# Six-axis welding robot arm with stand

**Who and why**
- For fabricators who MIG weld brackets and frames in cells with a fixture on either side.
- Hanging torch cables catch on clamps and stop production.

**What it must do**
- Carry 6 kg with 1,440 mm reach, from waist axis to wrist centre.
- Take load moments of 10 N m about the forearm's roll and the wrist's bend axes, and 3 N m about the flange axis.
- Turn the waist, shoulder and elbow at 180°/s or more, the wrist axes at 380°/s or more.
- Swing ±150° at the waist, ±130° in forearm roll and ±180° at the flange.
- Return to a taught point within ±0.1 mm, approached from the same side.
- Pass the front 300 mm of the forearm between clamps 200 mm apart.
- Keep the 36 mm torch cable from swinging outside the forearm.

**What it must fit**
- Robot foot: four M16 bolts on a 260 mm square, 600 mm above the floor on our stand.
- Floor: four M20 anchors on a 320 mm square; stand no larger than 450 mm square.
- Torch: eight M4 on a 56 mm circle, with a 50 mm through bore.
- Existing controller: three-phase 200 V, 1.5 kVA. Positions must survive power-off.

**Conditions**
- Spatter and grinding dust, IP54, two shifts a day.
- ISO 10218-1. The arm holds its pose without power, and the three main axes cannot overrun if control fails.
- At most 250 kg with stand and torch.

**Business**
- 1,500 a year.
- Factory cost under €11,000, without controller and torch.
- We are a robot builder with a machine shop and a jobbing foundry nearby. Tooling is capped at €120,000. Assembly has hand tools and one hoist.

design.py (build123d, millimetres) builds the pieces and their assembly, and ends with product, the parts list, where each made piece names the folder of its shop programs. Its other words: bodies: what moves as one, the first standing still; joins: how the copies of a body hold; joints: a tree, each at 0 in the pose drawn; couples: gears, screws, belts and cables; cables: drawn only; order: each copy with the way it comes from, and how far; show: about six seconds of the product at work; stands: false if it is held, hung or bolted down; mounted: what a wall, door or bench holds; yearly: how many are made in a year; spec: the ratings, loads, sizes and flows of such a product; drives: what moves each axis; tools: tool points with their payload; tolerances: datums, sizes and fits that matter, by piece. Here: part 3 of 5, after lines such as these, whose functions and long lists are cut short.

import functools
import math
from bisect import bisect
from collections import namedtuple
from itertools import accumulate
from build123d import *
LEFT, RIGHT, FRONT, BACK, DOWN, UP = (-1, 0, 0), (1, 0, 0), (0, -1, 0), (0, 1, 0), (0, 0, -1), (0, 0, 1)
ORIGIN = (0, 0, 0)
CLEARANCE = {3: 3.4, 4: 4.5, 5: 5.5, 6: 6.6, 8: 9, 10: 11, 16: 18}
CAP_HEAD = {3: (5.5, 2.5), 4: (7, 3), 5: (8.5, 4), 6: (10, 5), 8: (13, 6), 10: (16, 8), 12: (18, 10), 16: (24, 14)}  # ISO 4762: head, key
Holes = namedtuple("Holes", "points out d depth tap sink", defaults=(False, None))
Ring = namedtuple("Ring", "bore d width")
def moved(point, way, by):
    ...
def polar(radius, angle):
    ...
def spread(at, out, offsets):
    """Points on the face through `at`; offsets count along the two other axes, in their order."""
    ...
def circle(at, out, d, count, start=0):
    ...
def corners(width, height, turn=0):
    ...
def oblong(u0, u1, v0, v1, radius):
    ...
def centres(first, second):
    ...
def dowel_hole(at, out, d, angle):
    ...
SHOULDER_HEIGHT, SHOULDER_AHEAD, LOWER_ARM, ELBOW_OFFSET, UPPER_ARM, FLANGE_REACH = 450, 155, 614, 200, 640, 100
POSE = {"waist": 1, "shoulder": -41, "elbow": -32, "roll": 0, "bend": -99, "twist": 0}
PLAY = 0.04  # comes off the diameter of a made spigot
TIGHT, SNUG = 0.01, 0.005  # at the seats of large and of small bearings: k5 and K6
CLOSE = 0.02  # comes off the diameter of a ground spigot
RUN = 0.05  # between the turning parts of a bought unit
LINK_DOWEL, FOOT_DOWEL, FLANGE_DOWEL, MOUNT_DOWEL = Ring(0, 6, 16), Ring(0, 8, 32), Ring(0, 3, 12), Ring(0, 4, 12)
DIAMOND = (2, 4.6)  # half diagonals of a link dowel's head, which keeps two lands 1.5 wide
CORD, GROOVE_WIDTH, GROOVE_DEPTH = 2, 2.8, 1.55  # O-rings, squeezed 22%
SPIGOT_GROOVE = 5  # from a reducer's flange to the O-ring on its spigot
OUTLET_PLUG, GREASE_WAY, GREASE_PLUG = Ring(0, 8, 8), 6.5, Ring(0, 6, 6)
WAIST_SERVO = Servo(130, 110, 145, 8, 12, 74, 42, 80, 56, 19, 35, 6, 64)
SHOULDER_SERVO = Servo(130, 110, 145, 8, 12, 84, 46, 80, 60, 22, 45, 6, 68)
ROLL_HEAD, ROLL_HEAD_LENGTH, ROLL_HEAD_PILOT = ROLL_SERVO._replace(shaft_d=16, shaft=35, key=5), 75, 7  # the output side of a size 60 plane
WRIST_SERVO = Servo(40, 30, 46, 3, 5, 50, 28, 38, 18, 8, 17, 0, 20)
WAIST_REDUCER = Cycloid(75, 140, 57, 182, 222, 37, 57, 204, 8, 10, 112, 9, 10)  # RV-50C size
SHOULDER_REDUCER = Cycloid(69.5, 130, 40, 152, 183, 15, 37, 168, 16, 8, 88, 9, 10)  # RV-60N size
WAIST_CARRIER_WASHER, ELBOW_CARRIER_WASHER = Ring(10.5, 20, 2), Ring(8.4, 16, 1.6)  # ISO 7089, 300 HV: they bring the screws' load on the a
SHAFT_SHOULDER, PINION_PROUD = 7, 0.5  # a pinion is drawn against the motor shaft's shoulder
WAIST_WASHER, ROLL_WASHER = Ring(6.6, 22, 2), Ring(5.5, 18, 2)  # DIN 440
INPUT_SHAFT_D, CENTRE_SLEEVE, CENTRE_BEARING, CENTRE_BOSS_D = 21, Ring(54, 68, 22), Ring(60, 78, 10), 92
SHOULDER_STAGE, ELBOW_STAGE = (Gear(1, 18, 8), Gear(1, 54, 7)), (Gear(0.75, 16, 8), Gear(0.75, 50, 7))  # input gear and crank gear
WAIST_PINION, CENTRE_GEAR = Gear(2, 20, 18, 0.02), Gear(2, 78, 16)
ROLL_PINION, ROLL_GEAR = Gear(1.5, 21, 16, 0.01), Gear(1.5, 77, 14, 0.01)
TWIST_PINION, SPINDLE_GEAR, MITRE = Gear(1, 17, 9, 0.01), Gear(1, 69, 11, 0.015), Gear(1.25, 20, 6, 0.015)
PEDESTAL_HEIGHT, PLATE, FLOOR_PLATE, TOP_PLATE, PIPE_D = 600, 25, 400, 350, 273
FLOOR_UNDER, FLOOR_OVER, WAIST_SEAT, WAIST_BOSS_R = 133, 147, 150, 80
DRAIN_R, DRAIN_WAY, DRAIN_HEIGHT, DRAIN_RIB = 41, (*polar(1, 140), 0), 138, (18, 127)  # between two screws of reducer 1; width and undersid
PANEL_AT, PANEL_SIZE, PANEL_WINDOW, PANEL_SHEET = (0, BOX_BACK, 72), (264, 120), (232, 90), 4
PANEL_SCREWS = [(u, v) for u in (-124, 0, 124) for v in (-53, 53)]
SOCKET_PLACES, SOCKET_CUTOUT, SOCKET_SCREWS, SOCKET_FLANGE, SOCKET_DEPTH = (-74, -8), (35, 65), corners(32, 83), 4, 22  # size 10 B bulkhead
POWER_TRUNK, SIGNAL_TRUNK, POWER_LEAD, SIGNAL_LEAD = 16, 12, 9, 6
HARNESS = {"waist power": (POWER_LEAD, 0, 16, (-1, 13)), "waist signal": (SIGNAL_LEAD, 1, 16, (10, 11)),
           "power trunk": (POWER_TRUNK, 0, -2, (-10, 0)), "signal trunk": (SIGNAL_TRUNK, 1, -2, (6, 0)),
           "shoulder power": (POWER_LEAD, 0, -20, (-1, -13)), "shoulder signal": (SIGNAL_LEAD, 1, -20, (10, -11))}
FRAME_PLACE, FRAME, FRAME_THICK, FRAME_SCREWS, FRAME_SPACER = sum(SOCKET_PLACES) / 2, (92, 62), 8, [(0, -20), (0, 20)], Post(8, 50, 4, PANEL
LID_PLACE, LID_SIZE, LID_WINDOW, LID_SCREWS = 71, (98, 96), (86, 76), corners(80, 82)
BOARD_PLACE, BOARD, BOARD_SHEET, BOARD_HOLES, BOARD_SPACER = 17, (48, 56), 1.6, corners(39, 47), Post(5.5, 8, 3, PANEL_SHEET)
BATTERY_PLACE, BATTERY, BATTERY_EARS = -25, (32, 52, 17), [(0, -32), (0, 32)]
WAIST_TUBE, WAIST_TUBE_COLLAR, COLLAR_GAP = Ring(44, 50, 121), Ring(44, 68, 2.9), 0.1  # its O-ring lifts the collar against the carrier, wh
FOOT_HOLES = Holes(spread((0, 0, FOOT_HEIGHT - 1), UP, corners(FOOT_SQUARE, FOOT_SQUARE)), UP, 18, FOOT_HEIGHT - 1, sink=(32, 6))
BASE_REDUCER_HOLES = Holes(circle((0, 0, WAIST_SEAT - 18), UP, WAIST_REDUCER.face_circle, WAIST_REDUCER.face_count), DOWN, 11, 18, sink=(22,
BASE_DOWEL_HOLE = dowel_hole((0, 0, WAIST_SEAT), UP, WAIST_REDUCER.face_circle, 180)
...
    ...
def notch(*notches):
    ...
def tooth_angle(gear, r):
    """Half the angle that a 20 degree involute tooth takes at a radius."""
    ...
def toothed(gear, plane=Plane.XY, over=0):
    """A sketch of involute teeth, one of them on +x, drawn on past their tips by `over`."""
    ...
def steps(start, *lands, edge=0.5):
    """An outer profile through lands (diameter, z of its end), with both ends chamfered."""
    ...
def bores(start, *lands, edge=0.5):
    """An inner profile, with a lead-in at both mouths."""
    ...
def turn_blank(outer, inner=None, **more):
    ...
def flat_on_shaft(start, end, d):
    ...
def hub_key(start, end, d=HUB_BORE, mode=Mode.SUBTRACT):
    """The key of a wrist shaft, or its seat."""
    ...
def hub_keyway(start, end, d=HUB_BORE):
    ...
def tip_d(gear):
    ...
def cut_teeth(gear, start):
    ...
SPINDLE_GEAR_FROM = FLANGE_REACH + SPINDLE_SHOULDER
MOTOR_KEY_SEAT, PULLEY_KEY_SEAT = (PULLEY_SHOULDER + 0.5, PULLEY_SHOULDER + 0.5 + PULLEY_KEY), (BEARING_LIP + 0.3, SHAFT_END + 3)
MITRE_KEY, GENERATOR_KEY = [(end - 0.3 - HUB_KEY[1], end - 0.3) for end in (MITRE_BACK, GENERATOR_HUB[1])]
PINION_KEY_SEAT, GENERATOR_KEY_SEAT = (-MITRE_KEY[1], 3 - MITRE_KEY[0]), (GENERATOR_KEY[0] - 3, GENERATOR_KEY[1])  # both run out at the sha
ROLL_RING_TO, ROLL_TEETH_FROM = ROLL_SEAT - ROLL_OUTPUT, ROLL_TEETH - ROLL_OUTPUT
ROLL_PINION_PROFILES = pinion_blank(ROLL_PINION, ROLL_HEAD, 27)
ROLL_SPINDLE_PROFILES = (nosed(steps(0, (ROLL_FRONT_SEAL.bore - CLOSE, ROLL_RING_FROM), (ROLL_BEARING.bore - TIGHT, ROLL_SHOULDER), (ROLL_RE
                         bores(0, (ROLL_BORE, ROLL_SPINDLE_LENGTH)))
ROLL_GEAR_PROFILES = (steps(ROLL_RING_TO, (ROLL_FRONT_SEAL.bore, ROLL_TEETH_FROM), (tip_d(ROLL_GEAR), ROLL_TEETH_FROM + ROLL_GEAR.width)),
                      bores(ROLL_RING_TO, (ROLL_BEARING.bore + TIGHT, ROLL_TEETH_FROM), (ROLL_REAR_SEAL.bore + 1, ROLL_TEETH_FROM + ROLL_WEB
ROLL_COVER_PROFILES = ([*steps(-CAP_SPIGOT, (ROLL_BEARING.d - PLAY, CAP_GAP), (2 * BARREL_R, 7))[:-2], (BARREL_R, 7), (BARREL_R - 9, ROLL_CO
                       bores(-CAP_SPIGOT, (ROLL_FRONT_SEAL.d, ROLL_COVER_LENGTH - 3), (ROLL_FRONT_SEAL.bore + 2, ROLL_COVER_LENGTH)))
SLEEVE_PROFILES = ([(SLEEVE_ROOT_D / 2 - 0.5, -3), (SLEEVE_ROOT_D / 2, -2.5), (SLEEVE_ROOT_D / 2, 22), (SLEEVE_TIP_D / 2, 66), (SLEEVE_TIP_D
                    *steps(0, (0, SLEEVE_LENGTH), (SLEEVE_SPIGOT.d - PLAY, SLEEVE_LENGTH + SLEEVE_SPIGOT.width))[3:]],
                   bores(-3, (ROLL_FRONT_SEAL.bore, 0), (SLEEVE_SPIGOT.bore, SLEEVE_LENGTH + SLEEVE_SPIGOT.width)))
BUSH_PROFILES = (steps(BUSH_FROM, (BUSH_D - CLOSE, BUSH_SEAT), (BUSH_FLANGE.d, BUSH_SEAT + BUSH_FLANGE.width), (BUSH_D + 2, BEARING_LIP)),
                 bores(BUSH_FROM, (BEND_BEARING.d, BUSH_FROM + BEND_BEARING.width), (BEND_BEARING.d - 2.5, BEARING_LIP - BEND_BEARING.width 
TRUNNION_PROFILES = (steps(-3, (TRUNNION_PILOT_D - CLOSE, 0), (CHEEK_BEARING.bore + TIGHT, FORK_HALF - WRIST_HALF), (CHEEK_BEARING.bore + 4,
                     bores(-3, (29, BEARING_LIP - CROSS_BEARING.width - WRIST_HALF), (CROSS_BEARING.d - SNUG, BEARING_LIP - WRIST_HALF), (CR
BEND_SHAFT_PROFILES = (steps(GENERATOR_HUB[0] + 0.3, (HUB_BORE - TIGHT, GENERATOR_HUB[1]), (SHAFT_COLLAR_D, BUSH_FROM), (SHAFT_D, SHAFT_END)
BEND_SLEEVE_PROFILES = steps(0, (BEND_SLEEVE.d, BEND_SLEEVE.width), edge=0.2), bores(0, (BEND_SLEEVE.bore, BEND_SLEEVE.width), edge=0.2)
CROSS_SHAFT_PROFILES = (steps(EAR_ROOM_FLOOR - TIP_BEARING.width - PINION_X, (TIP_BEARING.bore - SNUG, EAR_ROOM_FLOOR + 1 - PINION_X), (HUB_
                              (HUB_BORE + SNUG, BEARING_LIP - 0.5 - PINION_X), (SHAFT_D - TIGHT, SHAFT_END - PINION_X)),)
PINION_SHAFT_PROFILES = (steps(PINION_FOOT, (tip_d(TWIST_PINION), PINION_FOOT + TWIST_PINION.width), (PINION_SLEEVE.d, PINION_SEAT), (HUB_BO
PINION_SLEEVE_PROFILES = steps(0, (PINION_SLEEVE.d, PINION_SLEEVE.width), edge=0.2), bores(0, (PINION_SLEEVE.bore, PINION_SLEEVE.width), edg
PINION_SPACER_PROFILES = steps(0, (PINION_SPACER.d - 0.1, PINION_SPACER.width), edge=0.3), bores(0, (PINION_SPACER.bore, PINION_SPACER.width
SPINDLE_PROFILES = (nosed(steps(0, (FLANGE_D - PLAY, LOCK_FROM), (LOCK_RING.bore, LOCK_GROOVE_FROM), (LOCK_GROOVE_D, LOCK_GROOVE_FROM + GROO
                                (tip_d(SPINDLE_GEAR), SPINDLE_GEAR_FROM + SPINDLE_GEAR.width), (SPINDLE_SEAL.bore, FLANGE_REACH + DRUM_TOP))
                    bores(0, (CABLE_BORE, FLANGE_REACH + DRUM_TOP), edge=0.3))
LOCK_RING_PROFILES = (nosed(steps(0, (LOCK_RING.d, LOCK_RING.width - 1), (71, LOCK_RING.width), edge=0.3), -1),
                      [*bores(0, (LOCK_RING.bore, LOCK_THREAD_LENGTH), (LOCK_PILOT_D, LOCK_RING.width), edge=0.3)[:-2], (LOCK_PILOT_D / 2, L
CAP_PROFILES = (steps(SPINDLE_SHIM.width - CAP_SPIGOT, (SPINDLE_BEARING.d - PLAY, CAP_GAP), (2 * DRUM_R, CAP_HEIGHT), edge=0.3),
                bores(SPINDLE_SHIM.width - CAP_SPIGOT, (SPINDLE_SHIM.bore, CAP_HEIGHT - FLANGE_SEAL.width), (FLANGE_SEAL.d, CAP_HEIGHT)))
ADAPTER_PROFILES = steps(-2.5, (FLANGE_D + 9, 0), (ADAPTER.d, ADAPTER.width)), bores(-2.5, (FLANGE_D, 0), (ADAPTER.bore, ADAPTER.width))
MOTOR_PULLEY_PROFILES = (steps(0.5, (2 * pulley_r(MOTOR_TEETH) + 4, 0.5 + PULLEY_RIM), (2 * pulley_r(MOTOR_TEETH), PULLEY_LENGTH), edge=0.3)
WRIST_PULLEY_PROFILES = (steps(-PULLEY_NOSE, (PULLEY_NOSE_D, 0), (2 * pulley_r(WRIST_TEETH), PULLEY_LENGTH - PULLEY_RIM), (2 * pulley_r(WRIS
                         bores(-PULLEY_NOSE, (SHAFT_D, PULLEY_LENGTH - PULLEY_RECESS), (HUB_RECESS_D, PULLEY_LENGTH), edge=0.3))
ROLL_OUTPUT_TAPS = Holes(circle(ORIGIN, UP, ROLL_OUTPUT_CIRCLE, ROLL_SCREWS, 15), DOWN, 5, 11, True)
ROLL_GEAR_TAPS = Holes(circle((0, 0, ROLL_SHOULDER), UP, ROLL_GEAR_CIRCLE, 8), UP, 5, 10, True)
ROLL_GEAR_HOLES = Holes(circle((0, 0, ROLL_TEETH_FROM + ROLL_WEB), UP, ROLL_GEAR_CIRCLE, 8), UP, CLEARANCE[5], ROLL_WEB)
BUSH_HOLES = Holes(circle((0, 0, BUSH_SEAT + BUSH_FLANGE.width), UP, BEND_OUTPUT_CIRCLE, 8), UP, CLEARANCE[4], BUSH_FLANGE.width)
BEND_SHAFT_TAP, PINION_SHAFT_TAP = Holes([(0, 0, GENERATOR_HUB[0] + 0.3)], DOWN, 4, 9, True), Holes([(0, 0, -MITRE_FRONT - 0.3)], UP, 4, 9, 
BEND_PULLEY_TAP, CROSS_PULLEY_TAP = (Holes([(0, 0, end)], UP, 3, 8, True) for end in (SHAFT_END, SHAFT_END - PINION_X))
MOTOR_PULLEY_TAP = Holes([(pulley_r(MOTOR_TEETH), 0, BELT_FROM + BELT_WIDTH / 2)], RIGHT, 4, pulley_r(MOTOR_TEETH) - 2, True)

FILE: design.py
def make_roll_pinion():
    with BuildPart() as pinion:
        turn_blank(*ROLL_PINION_PROFILES)
        cut_teeth(ROLL_PINION, ROLL_HEAD.shaft + PINION_PROUD - ROLL_PINION.width)
        extrude(keyed_bore(ROLL_HEAD, 0), ROLL_HEAD.shaft + 1, mode=Mode.SUBTRACT)
    return pinion.part


def make_roll_spindle():
    with BuildPart() as spindle:
        turn_blank(*ROLL_SPINDLE_PROFILES)
        drill(ROLL_OUTPUT_TAPS, SLEEVE_ROOT_DOWEL_HOLE, ROLL_GEAR_TAPS)
    return spindle.part


def make_roll_gear():
    with BuildPart() as wheel:
        turn_blank(*ROLL_GEAR_PROFILES)
        cut_teeth(ROLL_GEAR, ROLL_TEETH_FROM)
        drill(ROLL_GEAR_HOLES)
    return wheel.part


def make_roll_cover():
    with BuildPart() as cover:
        turn_blank(*ROLL_COVER_PROFILES)
        drill(ROLL_COVER_HOLES)
    return cover.part


def make_roll_sleeve():
    with BuildPart() as sleeve:
        turn_blank(*SLEEVE_PROFILES)
        extrude(outline(oblong(0, LEAD_CHANNEL[1], -LEAD_CHANNEL[0] / 2, LEAD_CHANNEL[0] / 2, 0)), SLEEVE_LENGTH + SLEEVE_SPIGOT.width, mode=Mode.SUBTRACT)
        drill(SLEEVE_SCALLOPS, SLEEVE_HOLES, SLEEVE_TAPS, SLEEVE_ROOT_DOWEL_HOLE, SLEEVE_TIP_DOWEL_HOLE, LINER_TAP)
        notch(SLEEVE_NOTCH)
    return sleeve.part


def make_bend_bush():
    """It centres reducer 5 in the cheek before the screws go in, and carries its input shaft."""
    with BuildPart() as bush:
        turn_blank(*BUSH_PROFILES)
        drill(BUSH_HOLES)
    return bush.part


def make_trunnion():
    with BuildPart() as trunnion:
        turn_blank(*TRUNNION_PROFILES)
        drill(TRUNNION_HOLES)
    return trunnion.part


def make_bend_shaft():
    with BuildPart() as shaft:
        turn_blank(*BEND_SHAFT_PROFILES)
        hub_key(*GENERATOR_KEY_SEAT)
        hub_key(*PULLEY_KEY_SEAT, SHAFT_D)
        drill(BEND_SHAFT_TAP, BEND_PULLEY_TAP)
    return shaft.part


def make_bend_sleeve():
    with BuildPart() as sleeve:
        turn_blank(*BEND_SLEEVE_PROFILES)
    return sleeve.part


def make_cross_shaft():
    with BuildPart() as shaft:
        turn_blank(*CROSS_SHAFT_PROFILES)
        hub_key(*MITRE_KEY)
        hub_key(*(x - PINION_X for x in PULLEY_KEY_SEAT), SHAFT_D)
        drill(CROSS_PULLEY_TAP)
    return shaft.part


def make_pinion_shaft():
    with BuildPart() as shaft:
        turn_blank(*PINION_SHAFT_PROFILES)
        cut_teeth(TWIST_PINION, PINION_FOOT)
        hub_key(*PINION_KEY_SEAT)
        drill(PINION_SHAFT_TAP)
    return shaft.part


def make_pinion_spacer():
    with BuildPart() as spacer:
        turn_blank(*PINION_SPACER_PROFILES)
    return spacer.part


def make_pinion_sleeve():
    """Ground to length together with the spacer, so that the matched bearings keep their preload."""
    with BuildPart() as sleeve:
        turn_blank(*PINION_SLEEVE_PROFILES)
    return sleeve.part


def make_flange_spindle():
    with BuildPart() as spindle:
        turn_blank(*SPINDLE_PROFILES)
        cut_teeth(SPINDLE_GEAR, SPINDLE_GEAR_FROM)
        drill(FLANGE_TAPS, FLANGE_PIN_HOLE)
    return spindle.part


def make_lock_ring():
    """Its plain bore centres it on the spindle's bearing seat and closes on an O-ring; its outside is the hardened and ground track of the flange's seal."""
    with BuildPart() as ring:
        turn_blank(*LOCK_RING_PROFILES)
        with BuildSketch(), PolarLocations((LOCK_RING.bore + LOCK_RING.d) / 4, LOCK_SLOTS):
            Rectangle(LOCK_RING.d - LOCK_RING.bore, LOCK_SLOT[0])
        extrude(amount=LOCK_SLOT[1], mode=Mode.SUBTRACT)
    return ring.part


def make_bearing_cap():
    with BuildPart() as cap:
        turn_blank(*CAP_PROFILES)
        Box(2 * WRIST_HALF, 3 * DRUM_R, 3 * CAP_HEIGHT, mode=Mode.INTERSECT)
        drill(CAP_HOLES)
    return cap.part


def make_torch_adapter():
    """The insulating flange: no screw or dowel reaches from the torch to the robot."""
    with BuildPart() as adapter:
        turn_blank(*ADAPTER_PROFILES)
        drill(ADAPTER_HOLES, ADAPTER_TAPS, ADAPTER_PIN_HOLE, ADAPTER_DOWEL_HOLE)
        notch(ADAPTER_NOTCH)
    return adapter.part


def pulley_grooves(teeth, z):
    width, depth = PULLEY_GROOVE
    with BuildSketch(Plane.XY.offset(z)) as sketch, PolarLocations(pulley_r(teeth) - depth + width, teeth):
        SlotOverall(2 * width, width)
    return sketch.sketch


def make_motor_pulley():
    """The key drives it; a set screw on the key holds it against the shaft's shoulder, and is tightened before the belt goes on."""
    with BuildPart() as pulley:
        turn_blank(*MOTOR_PULLEY_PROFILES)
        extrude(pulley_grooves(MOTOR_TEETH, 0.5 + PULLEY_RIM), PULLEY_LENGTH, mode=Mode.SUBTRACT)
        hub_keyway(0, PULLEY_LENGTH, SHAFT_D)
        drill(MOTOR_PULLEY_TAP)
    return pulley.part


def make_wrist_pulley():
    """The key drives it, and a screw in the shaft's end clamps it."""
    with BuildPart() as pulley:
        turn_blank(*WRIST_PULLEY_PROFILES)
        extrude(pulley_grooves(WRIST_TEETH, 0), PULLEY_LENGTH - PULLEY_RIM, mode=Mode.SUBTRACT)
        hub_keyway(-PULLEY_NOSE, PULLEY_LENGTH, SHAFT_D)
    return pulley.part


# ---------------------------------------------------------------- flat pieces


def panel_outline(size, radius, at=(0, 0)):
    return [(at[0] + u, at[1] + v, radius) for u, v in corners(*size)]


def make_connector_panel():
    with BuildPart() as panel:
        extrude(outline(panel_outline(PANEL_SIZE, 8)), PANEL_SHEET)
        for x in SOCKET_PLACES:
            extrude(outline(panel_outline(SOCKET_CUTOUT, 2, (x, 0))), PANEL_SHEET, mode=Mode.SUBTRACT)
        extrude(outline(panel_outline(LID_WINDOW, 10, (LID_PLACE, 0))), PANEL_SHEET, mode=Mode.SUBTRACT)
        with Locations(*PANEL_SCREWS):
            Hole(CLEARANCE[5] / 2)
        drill(PANEL_SOCKET_TAPS, PANEL_FRAME_TAPS, PANEL_LID_TAPS)
    return panel.part


def make_battery_lid():
    """Battery and backup board come out with it."""
    with BuildPart() as lid:
        extrude(outline(panel_outline(LID_SIZE, 7)), PANEL_SHEET)
        with Locations(*LID_SCREWS):
            Hole(CLEARANCE[4] / 2)
        drill(LID_TAPS)
    return lid.part


def make_junction_plate():
    with BuildPart() as plate:
        extrude(outline(JUNCTION_COVER), JUNCTION_SHEET)
        extrude(outline(JUNCTION_WINDOW), JUNCTION_SHEET, mode=Mode.SUBTRACT)
        with Locations(*JUNCTION_SCREWS, *JUNCTION_PLATE_SCREWS):
            Hole(CLEARANCE[4] / 2)
        drill(JUNCTION_TAPS)
    return plate.part


def make_bay_plate():
    with BuildPart() as plate:
        extrude(outline(BAY_PLATE), BAY_SHEET)
        extrude(outline(BAY_MOTOR_CUTOUT), BAY_SHEET, mode=Mode.SUBTRACT)
        extrude(outline(panel_outline(ENTRY_WINDOW[::-1], 10, BAY_ENTRY)), BAY_SHEET, mode=Mode.SUBTRACT)
        with BuildSketch(), Locations(BAY_TIE_AT), GridLocations(0, BAY_TIE[0] + 4, 1, 2):
            SlotCenterToCenter(TIE[0], 4)
        extrude(amount=BAY_SHEET, mode=Mode.SUBTRACT)
        with Locations((0, ELBOW_OFFSET)):
            Hole(COUPLING_D / 2 + 0.3)
        with Locations(*BAY_SCREWS, *[(u, ELBOW_OFFSET + v) for u, v in DRUM_SCREWS]):
            Hole(CLEARANCE[4] / 2)
        drill(BAY_ENTRY_TAPS, BAY_COUPLING_TAPS)
    return plate.part


def make_motor_plate():
    """Its slots tension the belt."""
    with BuildPart() as plate:
        extrude(outline(MOTOR_PLATE), MOTOR_PLATE_SHEET)
        Hole(WRIST_SERVO.pilot / 2 + 0.15)
        with BuildSketch(), Locations(*corners(*MOTOR_PLATE_SLOTS)):
            SlotCenterToCenter(SLOT_TRAVEL, CLEARANCE[4])
        extrude(amount=MOTOR_PLATE_SHEET, mode=Mode.SUBTRACT)
        drill(MOTOR_PLATE_TAPS)
    return plate.part


def make_cover_gasket():
    with BuildPart() as gasket:
        with BuildSketch():
            add(outline(CHEEK))
            add(outline(CHEEK, inset=GASKET_WIDTH), mode=Mode.SUBTRACT)
            with Locations(*COVER_SCREWS):
                Circle(GASKET_EYE)
                Circle(GASKET_WASHER.d / 2, mode=Mode.SUBTRACT)
        extrude(amount=GASKET)
    return gasket.part


def make_backup_board():
    with BuildPart() as board:
        extrude(outline(corners(*BOARD)), BOARD_SHEET)
        with Locations(*BOARD_HOLES):
            Hole(3.2 / 2)
    return board.part


# ---------------------------------------------------------------- bought pieces


def square_body(side, corner, circle_d=0, scallop=0, z=0):
    """A motor's section: a square with cut corners, hollowed where the screws are reached."""
    with BuildSketch(Plane.XY.offset(z)) as sketch:
        Rectangle(side, side)
        chamfer(sketch.vertices(), corner)
        if scallop:
            with PolarLocations(circle_d / 2 + scallop / 2, 4, 45):
                SlotCenterToCenter(scallop, scallop, mode=Mode.SUBTRACT)
    return sketch.sketch


def servo_sockets(s):
    """The mouths of the power-and-brake socket and of the encoder socket."""
    return (s.face / 2 + s.face // 5, 0, s.face // 6 - s.stator), (s.encoder_d / 2 + s.face // 5, 0, -s.stator - s.brake - s.encoder / 2)


def socket_sizes(s):
    return s.face // 4, s.face // 6 + 2


def flutes(s, start, end):
    """The grooves along the four sides of a large motor."""
    for angle in range(0, 360, 90) if s.face > 100 else ():
        plane = Plane.XY.offset(start).rotated((0, 0, angle))
        for v in (-s.face / 6, s.face / 6):
            extrude(outline(panel_outline((4, 4), 0, (s.face / 2 - 2, v)), plane), end - start, mode=Mode.SUBTRACT)

def make_servo_stator(s, flanged=True):
    """Flange on z = 0, shaft toward +z, sockets toward +x."""
    scallop = CAP_HEAD[s.screw][0] + s.screw // 2 + 1
    with BuildPart() as stator:
        if flanged:
            extrude(square_body(s.face, s.face // 14), -s.flange)
        extrude(square_body(s.face - 4, s.face // 4, s.circle, scallop), -s.stator)
        flutes(s, -s.stator, -s.flange)
        extrude(square_body(s.face, s.face // 5, s.circle, scallop, -s.stator), s.stator // 4)
        turn(band(0, s.pilot - PLAY, -1, 2.5 + s.face // 60, 0.5))
        extrude(discs(servo_sockets(s)[:1], RIGHT, socket_sizes(s)[0]), -s.face // 4)
        turn([(0, 8), (s.shaft_d / 2 + 2 + RUN, 8), (s.shaft_d / 2 + 2 + RUN, -s.flange), (s.rotor_d / 2 + 0.5, -s.flange), (s.rotor_d / 2 + 0.5, -s.stator), (0, -s.stator)], mode=Mode.SUBTRACT)
        drill(Holes(circle(ORIGIN, UP, s.circle, 4, 45), UP, CLEARANCE[s.screw], s.flange))
    return stator.part


def make_servo_brake(s):
    with BuildPart() as brake:
        extrude(square_body(s.face - 4, s.face // 4, s.circle, CAP_HEAD[s.screw][0] + s.screw // 2 + 1, -s.stator), -s.brake)
        chamfer(brake.edges().group_by(Axis.Z)[0], 1)
        flutes(s, -s.stator - s.brake, -s.stator)
        turn(band(0, s.shaft_d + 2 * RUN, -s.stator - s.brake, -s.stator), mode=Mode.SUBTRACT)
        turn(band(0, s.rotor_d + 2, -s.stator - s.brake / 2 - 2.5, -s.stator - s.brake / 2 + 2.5), mode=Mode.SUBTRACT)
    return brake.part


def make_servo_encoder(s):
    top, r = -s.stator - s.brake, s.encoder_d / 2
    with BuildPart() as encoder:
        turn([(0, top - s.encoder), (r - s.face // 40, top - s.encoder, s.face // 20), (r - s.face // 40, top - s.encoder / 2), (r, top - s.encoder / 3), (r, top), (0, top)])
        if s.face > 100:  # hollows for the cap's screws
            drill(Holes(circle((0, 0, top - s.encoder), UP, s.encoder_d - 4, 4, 45), DOWN, 7, s.encoder - 8))
        extrude(discs(servo_sockets(s)[1:], RIGHT, socket_sizes(s)[1]), -s.face // 4)
        turn(band(0, s.rotor_d, top - s.encoder / 2, top), mode=Mode.SUBTRACT)
    return encoder.part


def key_seat(s):
    """Where a motor's key lies: the height of its underside over the shaft's axis, the middle of its length, and its length."""
    return s.shaft_d / 2 - s.key / 2 - 0.5, s.shaft / 2 + 3, 2 * (s.shaft // 2 - 6)


def shaft_tap(s):
    return Holes([(0, 0, s.shaft)], UP, s.key, 16)


def shaft_end(s, pulley):
    """A key seat and an end thread, the key seat for a pulley, or a flat."""
    if s.key:
        floor, middle, length = key_seat(s)
        extrude(slot(face_at((floor, 0, middle), RIGHT), length, s.key, 90), s.key, mode=Mode.SUBTRACT)
        drill(shaft_tap(s))
    elif pulley:
        hub_key(*MOTOR_KEY_SEAT, s.shaft_d)
    else:
        flat_on_shaft(4, s.shaft, s.shaft_d)


def make_servo_rotor(s, pulley=False):
    """Shaft, magnet pack, brake disc and encoder disc."""
    tail = -s.stator - s.brake - s.encoder / 3
    with BuildPart() as rotor:
        turn(band(0, s.shaft_d, tail, s.shaft, 0.5))
        turn(band(0, s.rotor_d, 2 - s.stator, -s.flange - 2))
        turn(band(0, s.shaft_d + 8, RUN - s.stator, -s.flange - RUN))
        turn(band(0, s.shaft_d + 4, -s.flange - 1, SHAFT_SHOULDER if s.key else PULLEY_SHOULDER))
        turn(band(0, s.rotor_d, -s.stator - s.brake / 2 - 2, -s.stator - s.brake / 2 + 2))
        turn(band(0, s.rotor_d - 4, tail + 1, tail + 2))
        shaft_end(s, pulley)
    return rotor.part


def make_key(s):
    """DIN 6885 A, where it lies in its motor's shaft."""
    floor, middle, length = key_seat(s)
    with BuildPart() as key:
        with BuildSketch(face_at((floor, 0, middle), RIGHT)):
            SlotOverall(length, s.key, rotation=90)
        extrude(amount=s.key)
    return key.part


def keyway_depth(s):
    return s.shaft_d / 2 + s.key / 2 - 0.2


def keyed_bore(s, z):
    with BuildSketch(Plane.XY.offset(z)) as sketch:
        Circle(s.shaft_d / 2)
        Rectangle(keyway_depth(s), s.key, align=(Align.MIN, Align.CENTER))
    return sketch.sketch


def main_bearing(c):
    """A cycloidal unit's angular contact pair, and how far each lies from the output face."""
    return Ring(c.carrier_d - 18, c.carrier_d + 4, 10), (12, c.length - 20)


def make_cycloid_case(c):
    ring, (low, high) = main_bearing(c)
    with BuildPart() as case:
        turn(band(c.carrier_d + 2 * RUN, c.body_d - 3 * PLAY, 6, c.length - 3, 1))
        turn(band(c.body_d - 4, c.flange_d, c.flange_from, c.flange_to, 0.5))
        spigot_groove(c.body_d, c.flange_to + SPIGOT_GROOVE)
        for z in (low, high):
            turn(band(0, ring.d, z, z + ring.width), mode=Mode.SUBTRACT)
        drill(Holes(circle((0, 0, c.flange_to), UP, c.case_circle, c.case_count), UP, CLEARANCE[c.case_screw], c.flange_to - c.flange_from))
    return case.part


def carrier_taps(c):
    return Holes(circle(ORIGIN, UP, c.face_circle, c.face_count), DOWN, c.face_screw, 19)


def crank_profile(c, play=0):
    return steps(21 - play, (12 + 2 * play, 25 - play), (18 + 2 * play, 39 + play), (12 + 2 * play, c.length - 1))


def make_cycloid_crank(c, gear):
    """One of the two crankshafts, with the spur gear that the input gear drives."""
    with BuildPart() as crank:
        turn_blank(crank_profile(c))
        extrude(toothed(gear, Plane.XY.offset(c.length - 2)), -gear.width)
    return crank.part


def make_cycloid_carrier(c, input_d, input_from, stage=None):
    ring, places = main_bearing(c)
    with BuildPart() as carrier:
        turn(band(0, c.carrier_d - PLAY, 0, c.length, 0.5))
        turn([(0, 0), (c.bore / 2, 0), (c.bore / 2, input_from), (input_d / 2 + RUN, input_from), (input_d / 2 + RUN, c.length), (0, c.length)], mode=Mode.SUBTRACT)
        for z in places:
            turn(band(ring.bore - 2 * RUN, ring.d, z - RUN, z + ring.width + RUN), mode=Mode.SUBTRACT)
        if stage:
            for at in circle(ORIGIN, UP, 2 * centres(*stage), 2):
                turn_blank(crank_profile(c, RUN), at=at, mode=Mode.SUBTRACT)
                turn(band(0, tip_d(stage[1]) + 2, c.length - 2.3 - stage[1].width, c.length), at, mode=Mode.SUBTRACT)
        else:
            bore(CENTRE_LOWER_SEAT)
        ways = circle(ORIGIN, UP, c.bore, 2, 90) if stage else [moved(ORIGIN, DRAIN_WAY, side * DRAIN_R) for side in (1, -1)]
        drill(carrier_taps(c), dowel_hole(ORIGIN, DOWN, c.face_circle, 180), Holes(ways, DOWN, GREASE_WAY, c.length))
    return carrier.part


def make_input_gear(s, teeth, length):
    """Comes with its reducer; z from the motor's face. A long screw draws it onto the shaft."""
    sleeve, r, neck = s.shaft_d / 2 + 6, INPUT_SHAFT_D / 2, length - teeth.width
    with BuildPart() as gear:
        turn([(0, SHAFT_SHOULDER), (sleeve, SHAFT_SHOULDER), (sleeve, s.shaft + 4), (r, s.shaft + 10), (r, neck), (0, neck)])
        extrude(toothed(teeth, Plane.XY.offset(neck)), teeth.width)
        extrude(keyed_bore(s, 0), s.shaft, mode=Mode.SUBTRACT)
        drill(Holes([(0, 0, length)], UP, CLEARANCE[s.key], length))
    return gear.part


def make_centre_gear():
    top, shoulder = CENTRE_GEAR_FROM + CENTRE_GEAR.width, GEAR_ROOM_TOP - CENTRE_BEARING.width - WAIST_SEAT
    with BuildPart() as gear:
        extrude(toothed(CENTRE_GEAR, Plane.XY.offset(CENTRE_GEAR_FROM)), CENTRE_GEAR.width)
        turn(band(0, CENTRE_SLEEVE.d, CENTRE_GEAR_FROM - CENTRE_SLEEVE.width + RUN, CENTRE_GEAR_FROM))
        turn(band(0, CENTRE_LOWER_BEARING.d, 0, CENTRE_LOWER_BEARING.width, 0.5), (0, 0, CENTRE_LOWER_FROM))  # its bearing in the carrier
        turn(band(0, CENTRE_BOSS_D + 6, shoulder - 2, top), mode=Mode.SUBTRACT)
        turn_blank(steps(shoulder - 3, (CENTRE_BEARING.bore + 4, shoulder), (CENTRE_BEARING.bore + TIGHT, shoulder + CENTRE_BEARING.width)))  # for its bearing in the head
        Hole(CENTRE_SLEEVE.bore / 2)
    return gear.part


def make_ring(ring, edge=0):
    with BuildPart() as part:
        turn(band(ring.bore, ring.d, 0, ring.width, edge))
    return part.part


def make_bearing(ring, slant=0):
    """Inner ring with its raceway, and outer ring with balls and seals. With angular contact, the inner ring's high shoulder is on z = 0."""
    r0, r1, w = ring.bore / 2, ring.d / 2, ring.width
    high, low, floor, land = (r0 + share * (r1 - r0) for share in (0.3 + slant, 0.3 - slant, 0.18, 0.7))
    raceway = [] if slant else [(high, 0.3 * w), (floor, w / 2), (low, 0.7 * w)]
    track = [(high, 0.3), *raceway, (low, w - 0.3)]
    with BuildPart() as inner:
        turn([(r0, 0), (high, 0), *track, (low, w), (r0, w)])
    with BuildPart() as outer:
        turn([*((r + RUN, z) for r, z in track), (land, w - 0.3), (land, w), (r1, w), (r1, 0), (land, 0), (land, 0.3)])
    return inner.part, outer.part


def make_dowel(dowel):
    return make_ring(dowel, dowel.d / 10)


def make_diamond_pin():
    """Its shank is below z = 0. Its head is relieved along x, toward the pilot beside it, so that it only sets the angle."""
    d, half = LINK_DOWEL.d, LINK_DOWEL.width / 2
    with BuildPart() as pin:
        turn_blank(steps(-half, (d + TIGHT, 0), (d - CLOSE, half)))
        extrude(discs([ORIGIN], UP, 2 * d) - outline([(DIAMOND[0], 0), (0, DIAMOND[1]), (-DIAMOND[0], 0), (0, -DIAMOND[1])]), half, mode=Mode.SUBTRACT)
    return pin.part


def make_hub_key(length=HUB_KEY[1], d=HUB_BORE):
    with BuildPart() as key:
        hub_key(0, length, d, Mode.ADD)
    return key.part


def hub_bore(start, end):
    turn(band(0, HUB_BORE, start, end), mode=Mode.SUBTRACT)
    hub_keyway(start, end)


def make_lip_seal(ring):
    """One lip; its back is on z = 0."""
    r0, r1, w = ring.bore / 2, ring.d / 2, ring.width
    with BuildPart() as seal:
        turn([(r0 + 0.8, 0), (r1, 0), (r1, w), (r1 - 1.2, w), (r1 - 1.2, 1.5), (r0 + 2, 1.5), (r0 + 1.5, w - 0.8), (r0 + 0.5, w - 0.8), (r0 - 0.2, w - 1.8)])
    return seal.part


def make_o_ring(bore_d):
    with BuildPart() as ring:
        Torus((bore_d + CORD) / 2, CORD / 2)
    return ring.part


def make_torch_mount():
    """The collision sensor with its boot and neck socket."""
    with BuildPart() as mount:
        turn(MOUNT)
        turn(band(0, ADAPTER.bore - PLAY, MOUNT_SPIGOT_FROM, ADAPTER.width + 1, 0.5))
        Hole(TORCH_BORE / 2)
        drill(Holes(circle((0, 0, ADAPTER.width + MOUNT_GRIP), UP, MOUNT_CIRCLE, 6), UP, CLEARANCE[4], MOUNT_GRIP, sink=(16, 40)), ADAPTER_DOWEL_HOLE._replace(out=DOWN))
    return mount.part


def neck_end():
    """Where the neck's bend ends, looking along the nozzle."""
    across, along = polar(NECK_R, NECK_ANGLE)
    return Pos(0, across - NECK_R, NECK_STRAIGHT + along) * Rot(NECK_ANGLE, 0, 0)


def make_torch_neck():
    with BuildPart() as neck:
        turn(band(TORCH_BORE, NECK_D, NECK_FROM, NECK_STRAIGHT))
        revolve(neck.faces().sort_by(Axis.Z)[-1], Axis((0, -NECK_R, NECK_STRAIGHT), RIGHT), NECK_ANGLE)
    return neck.part


def make_contact_tip():
    with BuildPart() as tip:
        turn([(TORCH_BORE / 2, 0), (NECK_D / 2, 0), (NECK_D / 2, 26), (6, 28), (6, 44), (4, 44), (4, NOZZLE - 8), (2, NOZZLE - 2), (0.6, NOZZLE - 2), (0.6, 40), (TORCH_BORE / 2, 38)])
        extrude(discs([(0, 0, 34)], RIGHT, 3), 8, both=True, mode=Mode.SUBTRACT)
    return tip.part


def make_gas_nozzle():
    r = NOZZLE_D / 2
    with BuildPart() as nozzle:
        turn([(NECK_D / 2, 0), (r - 2, 0), (r, 3), (r, NOZZLE - 22), (r - 4, NOZZLE), (r - 5.5, NOZZLE), (r - 2, NOZZLE - 22), (r - 2, 26), (NECK_D / 2, 26)])
    return nozzle.part


BEND_OUTPUT_TAPS = Holes(circle(ORIGIN, UP, BEND_OUTPUT_CIRCLE, 8), DOWN, 4, 10)
BEND_ROLLERS = Ring(50, 66, 8)  # the crossed roller ring of the strain wave unit


def make_bend_reducer():
    """Case with circular spline, output with flexspline, and wave generator; z from the output's face."""
    seat, inner = FORK_GAP + BEND_SEAT, 57
    near, far = FORK_GAP - GENERATOR[1], FORK_GAP - GENERATOR[0]
    with BuildPart() as case:
        turn_blank(steps(1, (74, seat - BEND_FLANGE), (BEND_FLANGE_D, seat), (BEND_PILOT_D - PLAY, far + 1.5)),
                   bores(1, (inner + 2 * RUN, 3), (BEND_ROLLERS.d, 3 + BEND_ROLLERS.width), (inner + 2 * RUN, far + RUN), (40, far + 1.5)))
        drill(Holes(circle((0, 0, seat), UP, BEND_CASE_CIRCLE, 8, 22.5), UP, CLEARANCE[3], BEND_FLANGE))
    with BuildPart() as output:
        turn_blank(steps(0, (inner, 3 - RUN), (BEND_ROLLERS.bore - 2 * RUN, 3 + BEND_ROLLERS.width + RUN), (inner, far - 0.5)),
                   bores(0, (BUSH_D, near - RUN), (52, far - 0.5)))
        drill(BEND_OUTPUT_TAPS)
    with BuildPart() as generator:
        back, front = (FORK_GAP - x for x in GENERATOR_HUB[::-1])
        turn([(0, back), (8, back), (8, near), (26 - RUN, near), (26 - RUN, far), (HUB_RECESS_D / 2, far), (HUB_RECESS_D / 2, front), (0, front)])
        hub_bore(back, far)
    return case.part, output.part, generator.part


def make_gearhead(s, motor, length, pilot):
    """Case and output shaft of the planetary head on a motor."""
    neck, scallop = s.shaft_d + 4, CAP_HEAD[s.screw][0] + 4
    with BuildPart() as case:
        extrude(square_body(s.face, s.face // 14), -s.flange)
        extrude(square_body(s.face, s.face // 5, s.circle, scallop), -length)
        turn(band(0, s.pilot - PLAY, -1, pilot, 0.3))
        turn([(0, pilot), (neck / 2 + RUN, pilot), (neck / 2 + RUN, -8), (s.pilot / 2, -8), (s.pilot / 2, -length), (0, -length)], mode=Mode.SUBTRACT)
        drill(Holes(circle(ORIGIN, UP, s.circle, 4, 45), UP, CLEARANCE[s.screw], s.flange))
    with BuildPart() as output:
        turn_blank(steps(4 - length, (s.pilot - 2 * RUN, -8 - RUN), (neck, SHAFT_SHOULDER if s.key else PULLEY_SHOULDER), (s.shaft_d, s.shaft)))
        turn(band(0, motor.shaft_d + 1, -length, motor.shaft + RUN - length), mode=Mode.SUBTRACT)
        shaft_end(s, not s.key)
    return case.part, output.part


def make_mitre_gear():
    """The cone's apex is the origin; a tooth lies on +x."""
    m, r, slant = MITRE.module, MITRE.module * MITRE.teeth / 2, math.sqrt(0.5)
    small = 1 - MITRE.width * slant / r
    back_cone = Plane((r, 0, r), x_dir=BACK, z_dir=(-1, 0, -1))
    spur, cone = MITRE._replace(teeth=MITRE.teeth / slant), r / slant  # the spur gear that has the same teeth as the back cone
    flank = [(u, v - cone) for v, u in (polar(cone + k * m, 180 / spur.teeth - tooth_angle(spur, cone + k * m)) for k in (-1.25, -0.8, -0.5, -0.2, 0.1, 0.45, 0.8, 1.2))]
    gap = outline(flank + [(-u, v) for u, v in flank[::-1]], back_cone)
    gap = Solid.make_loft([Wire.make_polygon([edge.position_at(0) * f for edge in gap.wire().order_edges()]) for f in (0.5, 1.05)], True)
    tip, root = (r + m * slant, r - m * slant), (r - 1.6 * m * slant, r + 1.6 * m * slant)
    with BuildPart() as gear:
        turn([(0, MITRE_FRONT), (HUB_RECESS_D / 2, MITRE_FRONT), (HUB_RECESS_D / 2, root[1] * small), (root[0] * small, root[1] * small), (tip[0] * small, tip[1] * small), tip, root,
              (MITRE_HUB_D / 2, root[1]), (MITRE_HUB_D / 2, MITRE_BACK), (0, MITRE_BACK)])
        with PolarLocations(0, MITRE.teeth, 180 / MITRE.teeth):
            add(gap, mode=Mode.SUBTRACT)
        hub_bore(MITRE_FRONT - 2, MITRE_BACK)
    return gear.part


def make_belt(length):
    """Its back, from the wrist pulley at the origin to the motor pulley on +x; the teeth are left off"""
    span = belt_span(length)
    wrap = math.degrees(math.acos((pulley_r(WRIST_TEETH) - pulley_r(MOTOR_TEETH)) / span))
    with BuildPart() as belt:
        with BuildSketch(Plane.XY.offset(BELT_FROM)):
            for back, mode in ((BELT_BACK, Mode.ADD), (0.02, Mode.SUBTRACT)):
                large, small = pulley_r(WRIST_TEETH) + back, pulley_r(MOTOR_TEETH) + back
                (a, b), (c, d) = polar(large, wrap), polar(small, wrap)
                with BuildLine():
                    ThreePointArc((a, b), (-large, 0), (a, -b))
                    Line((a, -b), (span + c, -d))
                    ThreePointArc((span + c, -d), (span + small, 0), (span + c, d))
                    Line((span + c, d), (a, b))
                make_face(mode=mode)
        extrude(amount=BELT_WIDTH)
    return belt.part


def hexagon(flats, z):
    with BuildSketch(Plane.XY.offset(z)) as sketch:
        RegularPolygon(flats / 2, 6, major_radius=False)
    return sketch.sketch


@functools.cache
def make_cap_screw(d, length):
    head, key = CAP_HEAD[d]
    tip = min(0.12 * d, 0.6)
    with BuildPart() as screw:
        turn([(0, -length), (d / 2 - tip, -length), (d / 2, tip - length), (d / 2, 0), (head / 2, 0), (head / 2, 0.9 * d), (head / 2 - 0.09 * d, d), (0, d)])
        extrude(hexagon(key, d), -0.55 * d, mode=Mode.SUBTRACT)
    return screw.part


def make_pulley_screw():
    """ISO 7380, M3 x 8."""
    with BuildPart() as screw:
        turn([(0, -8), (1.2, -8), (1.5, -7.7), (1.5, 0), (2.85, 0), (2.85, 0.25), (2, 1.65, 1.4), (0, 1.65)])
        extrude(hexagon(2, 1.65), -1, mode=Mode.SUBTRACT)
    return screw.part


def make_set_screw(d, length):
    with BuildPart() as screw:
        turn([(0, -length), (0.38 * d, -length), (d / 2, 0.12 * d - length), (d / 2, 0), (0, 0)])
        extrude(hexagon(d / 2, 0), -min(d, length) / 2, mode=Mode.SUBTRACT)
    return screw.part


def make_buffer(post):
    with BuildPart() as buffer:
        turn([(0, -post.stud), (post.thread / 2, -post.stud), (post.thread / 2, 0), (post.d / 2, 0), (post.d / 2, post.height, 2), (0, post.height)])
        extrude(hexagon(post.thread / 2 + 2, post.height), -post.thread / 2, mode=Mode.SUBTRACT)
    return buffer.part


def make_grease_nipple():
    with BuildPart() as nipple:
        turn([(0, -5.5), (3, -5.5), (3, 0), (2.4, 3), (2.4, 5.5), (3.25, 7), (2.2, 10), (0, 10)])
        extrude(hexagon(7, 0), 3)
    return nipple.part


def spacer_tap(post):
    return Holes([(0, 0, post.height)], UP, post.thread, 2 * post.thread)


def make_spacer(post):
    with BuildPart() as spacer:
        extrude(hexagon(post.d, 0), post.height)
        turn(band(0, post.thread, -post.stud, 0))
        drill(spacer_tap(post))
    return spacer.part


def make_earth_lug():
    """Its barrel points to -y."""
    with BuildPart() as lug:
        turn(band(EARTH_LUG.bore, EARTH_LUG.d, 0, EARTH_LUG.width))
        extrude(outline(oblong(-1.5, 1.5, -9, -4, 0)), EARTH_LUG.width)
        extrude(discs([LUG_MOUTH], BACK, 4), 6)
    return lug.part


def make_liner_tie():
    """It straps the four wrist leads, which lie toward +x, to the liner."""
    width, thick = TIE
    with BuildPart() as tie:
        with BuildSketch():
            with Locations((-LINER.d / 2 - 2.5, 0)):
                Rectangle(4, width)
            for r, mode in ((LINER.d / 2 + thick, Mode.ADD), (LINER.d / 2, Mode.SUBTRACT)):
                with BuildLine():
                    over = ThreePointArc(*[polar(r + WRIST_LEAD, a) for a in (-16, 0, 16)])
                    under = ThreePointArc(*[polar(r, a) for a in (46, 180, -46)])
                    Line(over @ 1, under @ 0)
                    Line(under @ 1, over @ 0)
                make_face(mode=mode)
        extrude(amount=width)
    return tie.part


def make_bay_tie():
    """Through two slots of the bay plate, round the same four leads."""
    width, thick = TIE
    loop = oblong(-BAY_TIE[0] / 2, BAY_TIE[0] / 2, 0, BAY_SHEET + BAY_TIE[1], 0)
    with BuildPart() as tie:
        extrude(outline(loop, side_plane(), -thick), width / 2, both=True)
        extrude(outline(loop, side_plane()), width, both=True, mode=Mode.SUBTRACT)
    return tie.part


def make_harness_frame():
    """It grips all six cables, so that the twist of axis 1 stays off the sockets."""
    with BuildPart() as frame:
        extrude(outline(panel_outline(FRAME, 8)), FRAME_THICK)
        for d, socket, height, _ in HARNESS.values():
            drill(Holes([(SOCKET_PLACES[socket] - FRAME_PLACE, height, FRAME_THICK)], UP, d, FRAME_THICK))
        with Locations(*FRAME_SCREWS):
            Hole(CLEARANCE[4] / 2)
    return frame.part


def make_base_socket():
    """A bulkhead housing with its pin insert and the studs for the plug's levers; both inserts are drawn alike"""
    width, height = SOCKET_CUTOUT
    with BuildPart() as socket:
        extrude(outline(panel_outline((43, 93), 4)), SOCKET_FLANGE)
        extrude(outline(panel_outline((43, 73), 4)), 28)
        extrude(outline(panel_outline((width - 1, height - 1), 3)), -SOCKET_DEPTH)
        extrude(outline(panel_outline((width, height), 3), Plane.XY.offset(14)), 14, mode=Mode.SUBTRACT)
        with Locations((0, 0, 14)), GridLocations(7, 7, 4, 8):
            Cylinder(1.2, 9, align=(Align.CENTER, Align.CENTER, Align.MIN))
        with Locations((0, 0, 18)), GridLocations(46, 27, 2, 2):
            Cylinder(3, 5, rotation=(0, 90, 0))
        drill(Holes(spread((0, 0, SOCKET_FLANGE), UP, SOCKET_SCREWS), UP, CLEARANCE[4], SOCKET_FLANGE))
    return socket.part


def make_user_socket():
    """For the wire feeder and the collision switch, under its dust cap."""
    with BuildPart() as socket:
        extrude(outline(panel_outline((38, 38), 4)), 4)
        turn([(0, -12), (12.5, -12), (12.5, 4), (14, 4), (14, 10), (16.5, 10), (16.5, 24, 2), (0, 24)])
        drill(Holes(spread((0, 0, 4), UP, USER_SOCKET_SCREWS), UP, CLEARANCE[3], 4))
    return socket.part


def make_battery_pack():
    with BuildPart() as pack:
        extrude(outline(panel_outline(BATTERY[:2], 0)), BATTERY[2])
        fillet(pack.edges().filter_by(Axis.Y).group_by(Axis.Z)[-1], 7)
        extrude(outline(panel_outline((14, 72), 4)), 3)
        drill(Holes(spread((0, 0, 3), UP, BATTERY_EARS), UP, CLEARANCE[3], 3))
    return pack.part


def plug_nose(size, plane=Plane.XY, play=0):
    """A plug's nose, keyed by one cut corner."""
    (u, v), *rest = corners(size[0] - 2 + play, size[1] - 2 + play)
    return outline([(u, v - 2.5), (u - 2.5, v), *rest], plane)


def junction_socket(at, turned=0):
    return face_at((*at, -JUNCTION_THICK), DOWN).rotated((0, 0, turned))


def make_junction_block():
    """On the junction plate's -z side. The trunks enter its back through the window, and its sockets face the cover."""
    with BuildPart() as block:
        extrude(outline(JUNCTION_BLOCK), -JUNCTION_THICK)
        for plane, size in [*((junction_socket(at), size) for at, size in JUNCTION_SOCKETS), (junction_socket(USER_PLUG_AT, 90), SIGNAL_PLUG)]:
            extrude(plug_nose(size, plane, 2 * RUN), -PLUG_NOSE, mode=Mode.SUBTRACT)
        drill(Holes(spread((0, 0, -JUNCTION_FOOT), DOWN, JUNCTION_FEET), DOWN, CLEARANCE[3], JUNCTION_FOOT, sink=(6.5, JUNCTION_THICK)))
    return block.part


def make_junction_plug(size):
    """Its lead leaves from a narrow side."""
    with BuildPart() as plug:
        extrude(outline(panel_outline(size, 1.5)), PLUG_HEIGHT)
        chamfer(plug.edges().group_by(Axis.Z)[-1], 1)
        extrude(plug_nose(size), -PLUG_NOSE)
    return plug.part


def trumpet(throat, at):
    """The wall of a bend protector, in its section toward +x."""
    with BuildSketch(Plane(at, x_dir=RIGHT, z_dir=FRONT)) as wall:
        with Locations((throat + TRUMPET_R, 0)):
            Circle(TRUMPET_R)
            Circle(TRUMPET_R - TRUMPET_WALL, mode=Mode.SUBTRACT)
        Rectangle(TRUMPET_R, TRUMPET_HEIGHT, align=Align.MIN, mode=Mode.INTERSECT)
        fillet(wall.vertices().group_by(Axis.Y)[-1], 0.8)
    return wall.sketch


def make_cable_entry():
    """A split frame whose grommets grip both trunks, with a bend protector round them; a grommet in its side takes a bonding lead."""
    throat = POWER_TRUNK / 2 + 0.5
    with BuildPart() as entry:
        extrude(outline(panel_outline(ENTRY_SIZE, 12)), ENTRY_THICK)
        fillet(entry.edges().group_by(Axis.Z)[-1], 2)
        with BuildPart(mode=Mode.PRIVATE) as half:
            extrude(trumpet(throat, (0, TRUNK_SPAN / 2, ENTRY_THICK)), TRUNK_SPAN)
            revolve(trumpet(throat, (0, TRUNK_SPAN / 2, ENTRY_THICK)), Axis((0, TRUNK_SPAN / 2, 0), UP), 180)
        with PolarLocations(0, 2):
            add(half.part)
        for y, d in ((TRUNK_SPAN / 2, POWER_TRUNK), (-TRUNK_SPAN / 2, SIGNAL_TRUNK), (ENTRY_SCREW_SPAN / 2, CLEARANCE[4]), (-ENTRY_SCREW_SPAN / 2, CLEARANCE[4])):
            drill(Holes([(0, y, ENTRY_THICK)], UP, d, ENTRY_THICK))
        drill(Holes([(-ENTRY_SIZE[0] / 2, -BOND_LANE, BOND_HEIGHT)], LEFT, BOND_LEAD, ENTRY_SIZE[0] / 2))
    return entry.part


def make_harness_clamp():
    """Over the guide tube it grips the same six cables and turns them with the head; they and the bonding lead leave through a bend protector."""
    (x, y, _), (width, length) = HARNESS_POST, POST_SIZE
    with BuildPart() as clamp:
        extrude(discs([ORIGIN], UP, 2 * CLAMP_R), FRAME_THICK)
        extrude(outline([(x - width / 2, y - length / 2, 8), (0, 2 - CLAMP_R), (0, CLAMP_R - 2), (x - width / 2, y + length / 2, 8)]), FRAME_THICK)
        revolve(trumpet(WAIST_TUBE.bore / 2 - 3, (0, 0, FRAME_THICK)))
        for d, _, _, (u, v) in HARNESS.values():
            drill(Holes([(u, v, FRAME_THICK)], UP, d, FRAME_THICK))
        drill(Holes([(*BOND_IN_CLAMP, FRAME_THICK)], UP, BOND_LEAD, FRAME_THICK))
        with Locations(*[at[:2] for at in HARNESS_POST_TAPS.points]):
            Hole(CLEARANCE[6] / 2)
    return clamp.part


def make_feeder_coupling():
    """Where current, gas and wire enter the torch cable."""
    with BuildPart() as coupling:
        turn_blank(steps(-COUPLING_REACH, (COUPLING_D, 0), (64, COUPLING_FLANGE), (34, 22), (22, 36)))
        Hole(TORCH_BORE / 2)
        drill(Holes(spread((0, 0, COUPLING_FLANGE), UP, COUPLING_SCREWS), UP, CLEARANCE[4], COUPLING_FLANGE))
    return coupling.part


# ---------------------------------------------------------------- where everything stands


def on(at, out, spin=0):
    return face_at(at, out).location * Rot(0, 0, spin)


def each_hole(frame, holes, lift=0):
    return [frame * on(moved(p, holes.out, lift), holes.out) for p in holes.points]


def cranks_in(carrier, stage):
    return [carrier * Rot(0, 0, angle) * Pos(centres(*stage), 0, 0) * Rot(0, 0, 180 + 180 / stage[1].teeth) for angle in (0, 180)]


def in_groove(g):
    return on(moved(g.at, g.out, -GROOVE_DEPTH / 2), g.out)


def on_spigot(case, c):
    return case * Pos(0, 0, c.flange_to + SPIGOT_GROOVE)


BASE = Pos(0, 0, PEDESTAL_HEIGHT)
HEAD = BASE * Rot(0, 0, POSE["waist"])
ARM = HEAD * Pos(SHOULDER_AT) * Rot(POSE["shoulder"], 0, 0)
ELBOW = ARM * Pos(0, 0, LOWER_ARM) * Rot(-POSE["elbow"], 0, 0)
FORK = ELBOW * Pos(0, -UPPER_ARM, ELBOW_OFFSET) * Rot(0, POSE["roll"], 0)
WRIST = FORK * Rot(-90 - POSE["bend"], 0, 0)
FLANGE = WRIST * Pos(0, 0, -FLANGE_REACH) * Rot(0, 0, POSE["twist"])

PANEL = BASE * on(PANEL_AT, BACK)
PANEL_INSIDE = BASE * on(PANEL_AT, FRONT)
FRAME_SEAT = PANEL_INSIDE * Pos(FRAME_PLACE, 0, FRAME_SPACER.height)
EARTH_SEATS = [*each_hole(BASE, EARTH_TAP), each_hole(HEAD, HEAD_EARTH_TAP)[0] * Rot(0, 0, -90), *each_hole(ARM, ARM_EARTH_TAP)]
LID_INSIDE = PANEL_INSIDE * Pos(LID_PLACE, 0, -PANEL_SHEET)
BOARD_SEAT = LID_INSIDE * Pos(BOARD_PLACE, 0, BOARD_SPACER.height)
WAIST_UNIT = HEAD * Pos(0, 0, WAIST_SEAT)
WAIST_MOTOR = HEAD * on(WAIST_MOTOR_AT, DOWN, -WAIST_MOTOR_TURN - 90)
WAIST_ROTOR = WAIST_MOTOR * Rot(0, 0, 180 / WAIST_PINION.teeth)
SHOULDER_CARRIER = HEAD * on(RING_GROOVE.at, LEFT)
SHOULDER_CASE = ARM * on((SHOULDER_FACE, 0, 0), LEFT)
SHOULDER_MOTOR = HEAD * on(SHOULDER_MOTOR_AT, LEFT)
ELBOW_CARRIER = ELBOW * on(DISC_GROOVE.at, LEFT)
SHOULDER_CRANKS = cranks_in(SHOULDER_CARRIER, SHOULDER_STAGE)
ELBOW_CRANKS = cranks_in(ELBOW_CARRIER, ELBOW_STAGE)
ELBOW_CASE = ARM * on((ELBOW_FACE, 0, LOWER_ARM), LEFT)
ELBOW_MOTOR = ELBOW * on(ELBOW_MOTOR_AT, LEFT, -90)
ROLL_COVER = ELBOW * on(BARREL_MOUTH.at, FRONT)
ROLL_RING = ELBOW * on((0, ROLL_SEAT, ELBOW_OFFSET), FRONT)
ROLL_GEARHEAD = ELBOW * on(ROLL_MOTOR_AT, FRONT, 90)

ROLL_SHAFT = ROLL_GEARHEAD * Rot(0, 0, -90 - 90 / ROLL_PINION.teeth)
ROLL_MOTOR = ROLL_GEARHEAD * Pos(0, 0, -ROLL_HEAD_LENGTH)
JUNCTION = ELBOW * side_plane(CASE_LEFT - JUNCTION_SHEET).location
JUNCTION_RIM = ELBOW * Pos(CASE_LEFT - JUNCTION_SHEET, 0, 0)
BAY = ELBOW * front_plane(CASE_BACK + BAY_SHEET).location
BAY_ENTRY_SEAT = BAY * on((*BAY_ENTRY, 0), DOWN, 90)
COUPLING = BAY * on((0, ELBOW_OFFSET, 0), DOWN)
SLEEVE = FORK * on((0, SLEEVE_ROOT, 0), FRONT, 90)
ROLL_SPINDLE = SLEEVE * on(ORIGIN, DOWN)
DRUM = BAY * Pos(0, ELBOW_OFFSET, BAY_SHEET)
COLLAR = SLEEVE * Pos(0, 0, ROLL_OUTPUT - COLLAR_BACK)
LINER_TIES = (BULKHEAD - 1, UPPER_ARM + COLLAR_BACK - LEAD_COLLAR.width - 1)  # their rear edges
COVER_RIMS = [FORK * Pos(way * (FORK_HALF + GASKET_WASHER.width), 0, 0) for way in (-1, 1)]
BEND_PLATE = FORK * on(BEND_MOTOR_AT, LEFT, -BEND_MOTOR_TURN)
TWIST_PLATE = FORK * on(TWIST_MOTOR_AT, RIGHT, TWIST_MOTOR_TURN)
TWIST_MOTOR = TWIST_PLATE * Pos(0, 0, -GEARHEAD)
BEND_INPUT = FORK * on(ORIGIN, LEFT)
BEND_OUTPUT = FORK * on((-FORK_GAP, 0, 0), RIGHT)
BEND_CASE = WRIST * on((-FORK_GAP, 0, 0), RIGHT)
TRUNNION = WRIST * on(EAR_SIDE_BORE.at, RIGHT)
CROSS_SHAFT = WRIST * on((PINION_X, 0, 0), RIGHT, 180 / MITRE.teeth)
PINION_SHAFT = WRIST * Pos(PINION_X, 0, 0)
CAP = WRIST * on(SPINDLE_BORE.at, DOWN)
TOOL = FLANGE * on(ORIGIN, DOWN)
PULLEYS = [BEND_PLATE * Pos(0, 0, PULLEY_FROM - FORK_HALF), TWIST_PLATE * Pos(0, 0, PULLEY_FROM - FORK_HALF),
           BEND_INPUT * Pos(0, 0, PULLEY_FROM), CROSS_SHAFT * Pos(0, 0, PULLEY_FROM - PINION_X)]
PULLEY_KEYS = [*(plate * Pos(0, 0, MOTOR_KEY_SEAT[0]) for plate in (BEND_PLATE, TWIST_PLATE)), *(place * Pos(0, 0, PULLEY_KEY_SEAT[0] - PULLEY_FROM) for place in PULLEYS[2:])]
PULLEY_WASHERS = [place * Pos(0, 0, PULLEY_LENGTH - PULLEY_RECESS) for place in PULLEYS[2:]]
ENTRIES = [*(ARM * on(pad, BACK, spin) for pad, spin in zip(ENTRY_PADS, (0, 180))), BAY_ENTRY_SEAT]
MITRES = [PINION_SHAFT * on(ORIGIN, DOWN), CROSS_SHAFT]
END_WASHERS = [BEND_INPUT * on((0, 0, GENERATOR_HUB[0]), DOWN), PINION_SHAFT * Pos(0, 0, -MITRE_FRONT)]
LINK_DOWELS = [*(each_hole(frame, hole)[0] for frame, hole in ((BASE, BASE_DOWEL_HOLE), (HEAD, RING_DOWEL_HOLE), (ELBOW, DISC_DOWEL_HOLE), (ROLL_SPINDLE, SLEEVE_ROOT_DOWEL_HOLE))),
               each_hole(SLEEVE, SLEEVE_TIP_DOWEL_HOLE)[0] * Rot(0, 0, FORK_DOWEL_TURN - 90)]
FOOT_WASHER, SET_SCREW, KEY_SCREW, LINER_SCREW = Ring(17, 30, 3), 8, 6, 16
BOARD_POSTS = Holes(spread(ORIGIN, UP, BOARD_HOLES), UP, 3, 6)

# Cap screws, ISO 4762 class 12.9. Name: thread, length, body, places.
SCREWS = {
    "Foot bolt": (16, 45, "base", each_hole(BASE, FOOT_HOLES, FOOT_WASHER.width)),
    "Waist carrier screw": (10, 35, "base", each_hole(BASE, BASE_REDUCER_HOLES, WAIST_CARRIER_WASHER.width)),
    "Panel screw": (5, 12, "base", each_hole(BASE, BASE_PANEL_TAPS, PANEL_SHEET)),
    "Socket screw": (4, 8, "base", each_hole(PANEL, PANEL_SOCKET_TAPS, SOCKET_FLANGE)),
    "Frame screw": (4, 12, "base", [FRAME_SEAT * Pos(u, v, FRAME_THICK) for u, v in FRAME_SCREWS]),
    "Earth screw": (5, 8, "base", each_hole(BASE, EARTH_TAP, EARTH_LUG.width)),
    "Lid screw": (4, 8, "base", each_hole(PANEL, PANEL_LID_TAPS, PANEL_SHEET)),
    "Board screw": (3, 6, "base", each_hole(BOARD_SEAT, BOARD_POSTS, BOARD_SHEET)),
    "Battery screw": (3, 6, "base", [LID_INSIDE * Pos(BATTERY_PLACE + u, v, 3) for u, v in BATTERY_EARS]),
    "Waist case screw": (10, 35, "turning head", each_hole(HEAD, HEAD_CASE_TAPS, WAIST_REDUCER.flange_to - WAIST_REDUCER.flange_from)),
    "Head earth screw": (5, 8, "turning head", each_hole(HEAD, HEAD_EARTH_TAP, EARTH_LUG.width)),
    "Waist motor screw": (8, 20, "turning head", each_hole(HEAD, WAIST_MOTOR_TAPS, WAIST_SERVO.flange)),
    "Shoulder motor screw": (8, 25, "turning head", each_hole(HEAD, SHOULDER_MOTOR_TAPS, SHOULDER_SERVO.flange)),
    "Harness clamp screw": (6, 16, "turning head", each_hole(HEAD, HARNESS_POST_TAPS, FRAME_THICK)),
    "Shoulder carrier screw": (10, 30, "turning head", each_hole(HEAD, RING_HOLES)),
    "Waist pinion screw": (6, 14, "waist rotor", [WAIST_ROTOR * Pos(0, 0, WAIST_SERVO.shaft + PINION_PROUD + WAIST_WASHER.width)]),
    "Shoulder input screw": (6, 80, "shoulder rotor", [SHOULDER_MOTOR * Pos(0, 0, SHOULDER_INPUT)]),
    "Elbow input screw": (5, 90, "elbow rotor", [ELBOW_MOTOR * Pos(0, 0, ELBOW_INPUT)]),
    "Roll pinion screw": (5, 12, "roll gearhead", [ROLL_SHAFT * Pos(0, 0, ROLL_HEAD.shaft + PINION_PROUD + ROLL_WASHER.width)]),
    "Shoulder case screw": (8, 40, "lower arm", each_hole(ARM, LOWER_HUB_TAPS, SHOULDER_REDUCER.flange_to - SHOULDER_REDUCER.flange_from)),
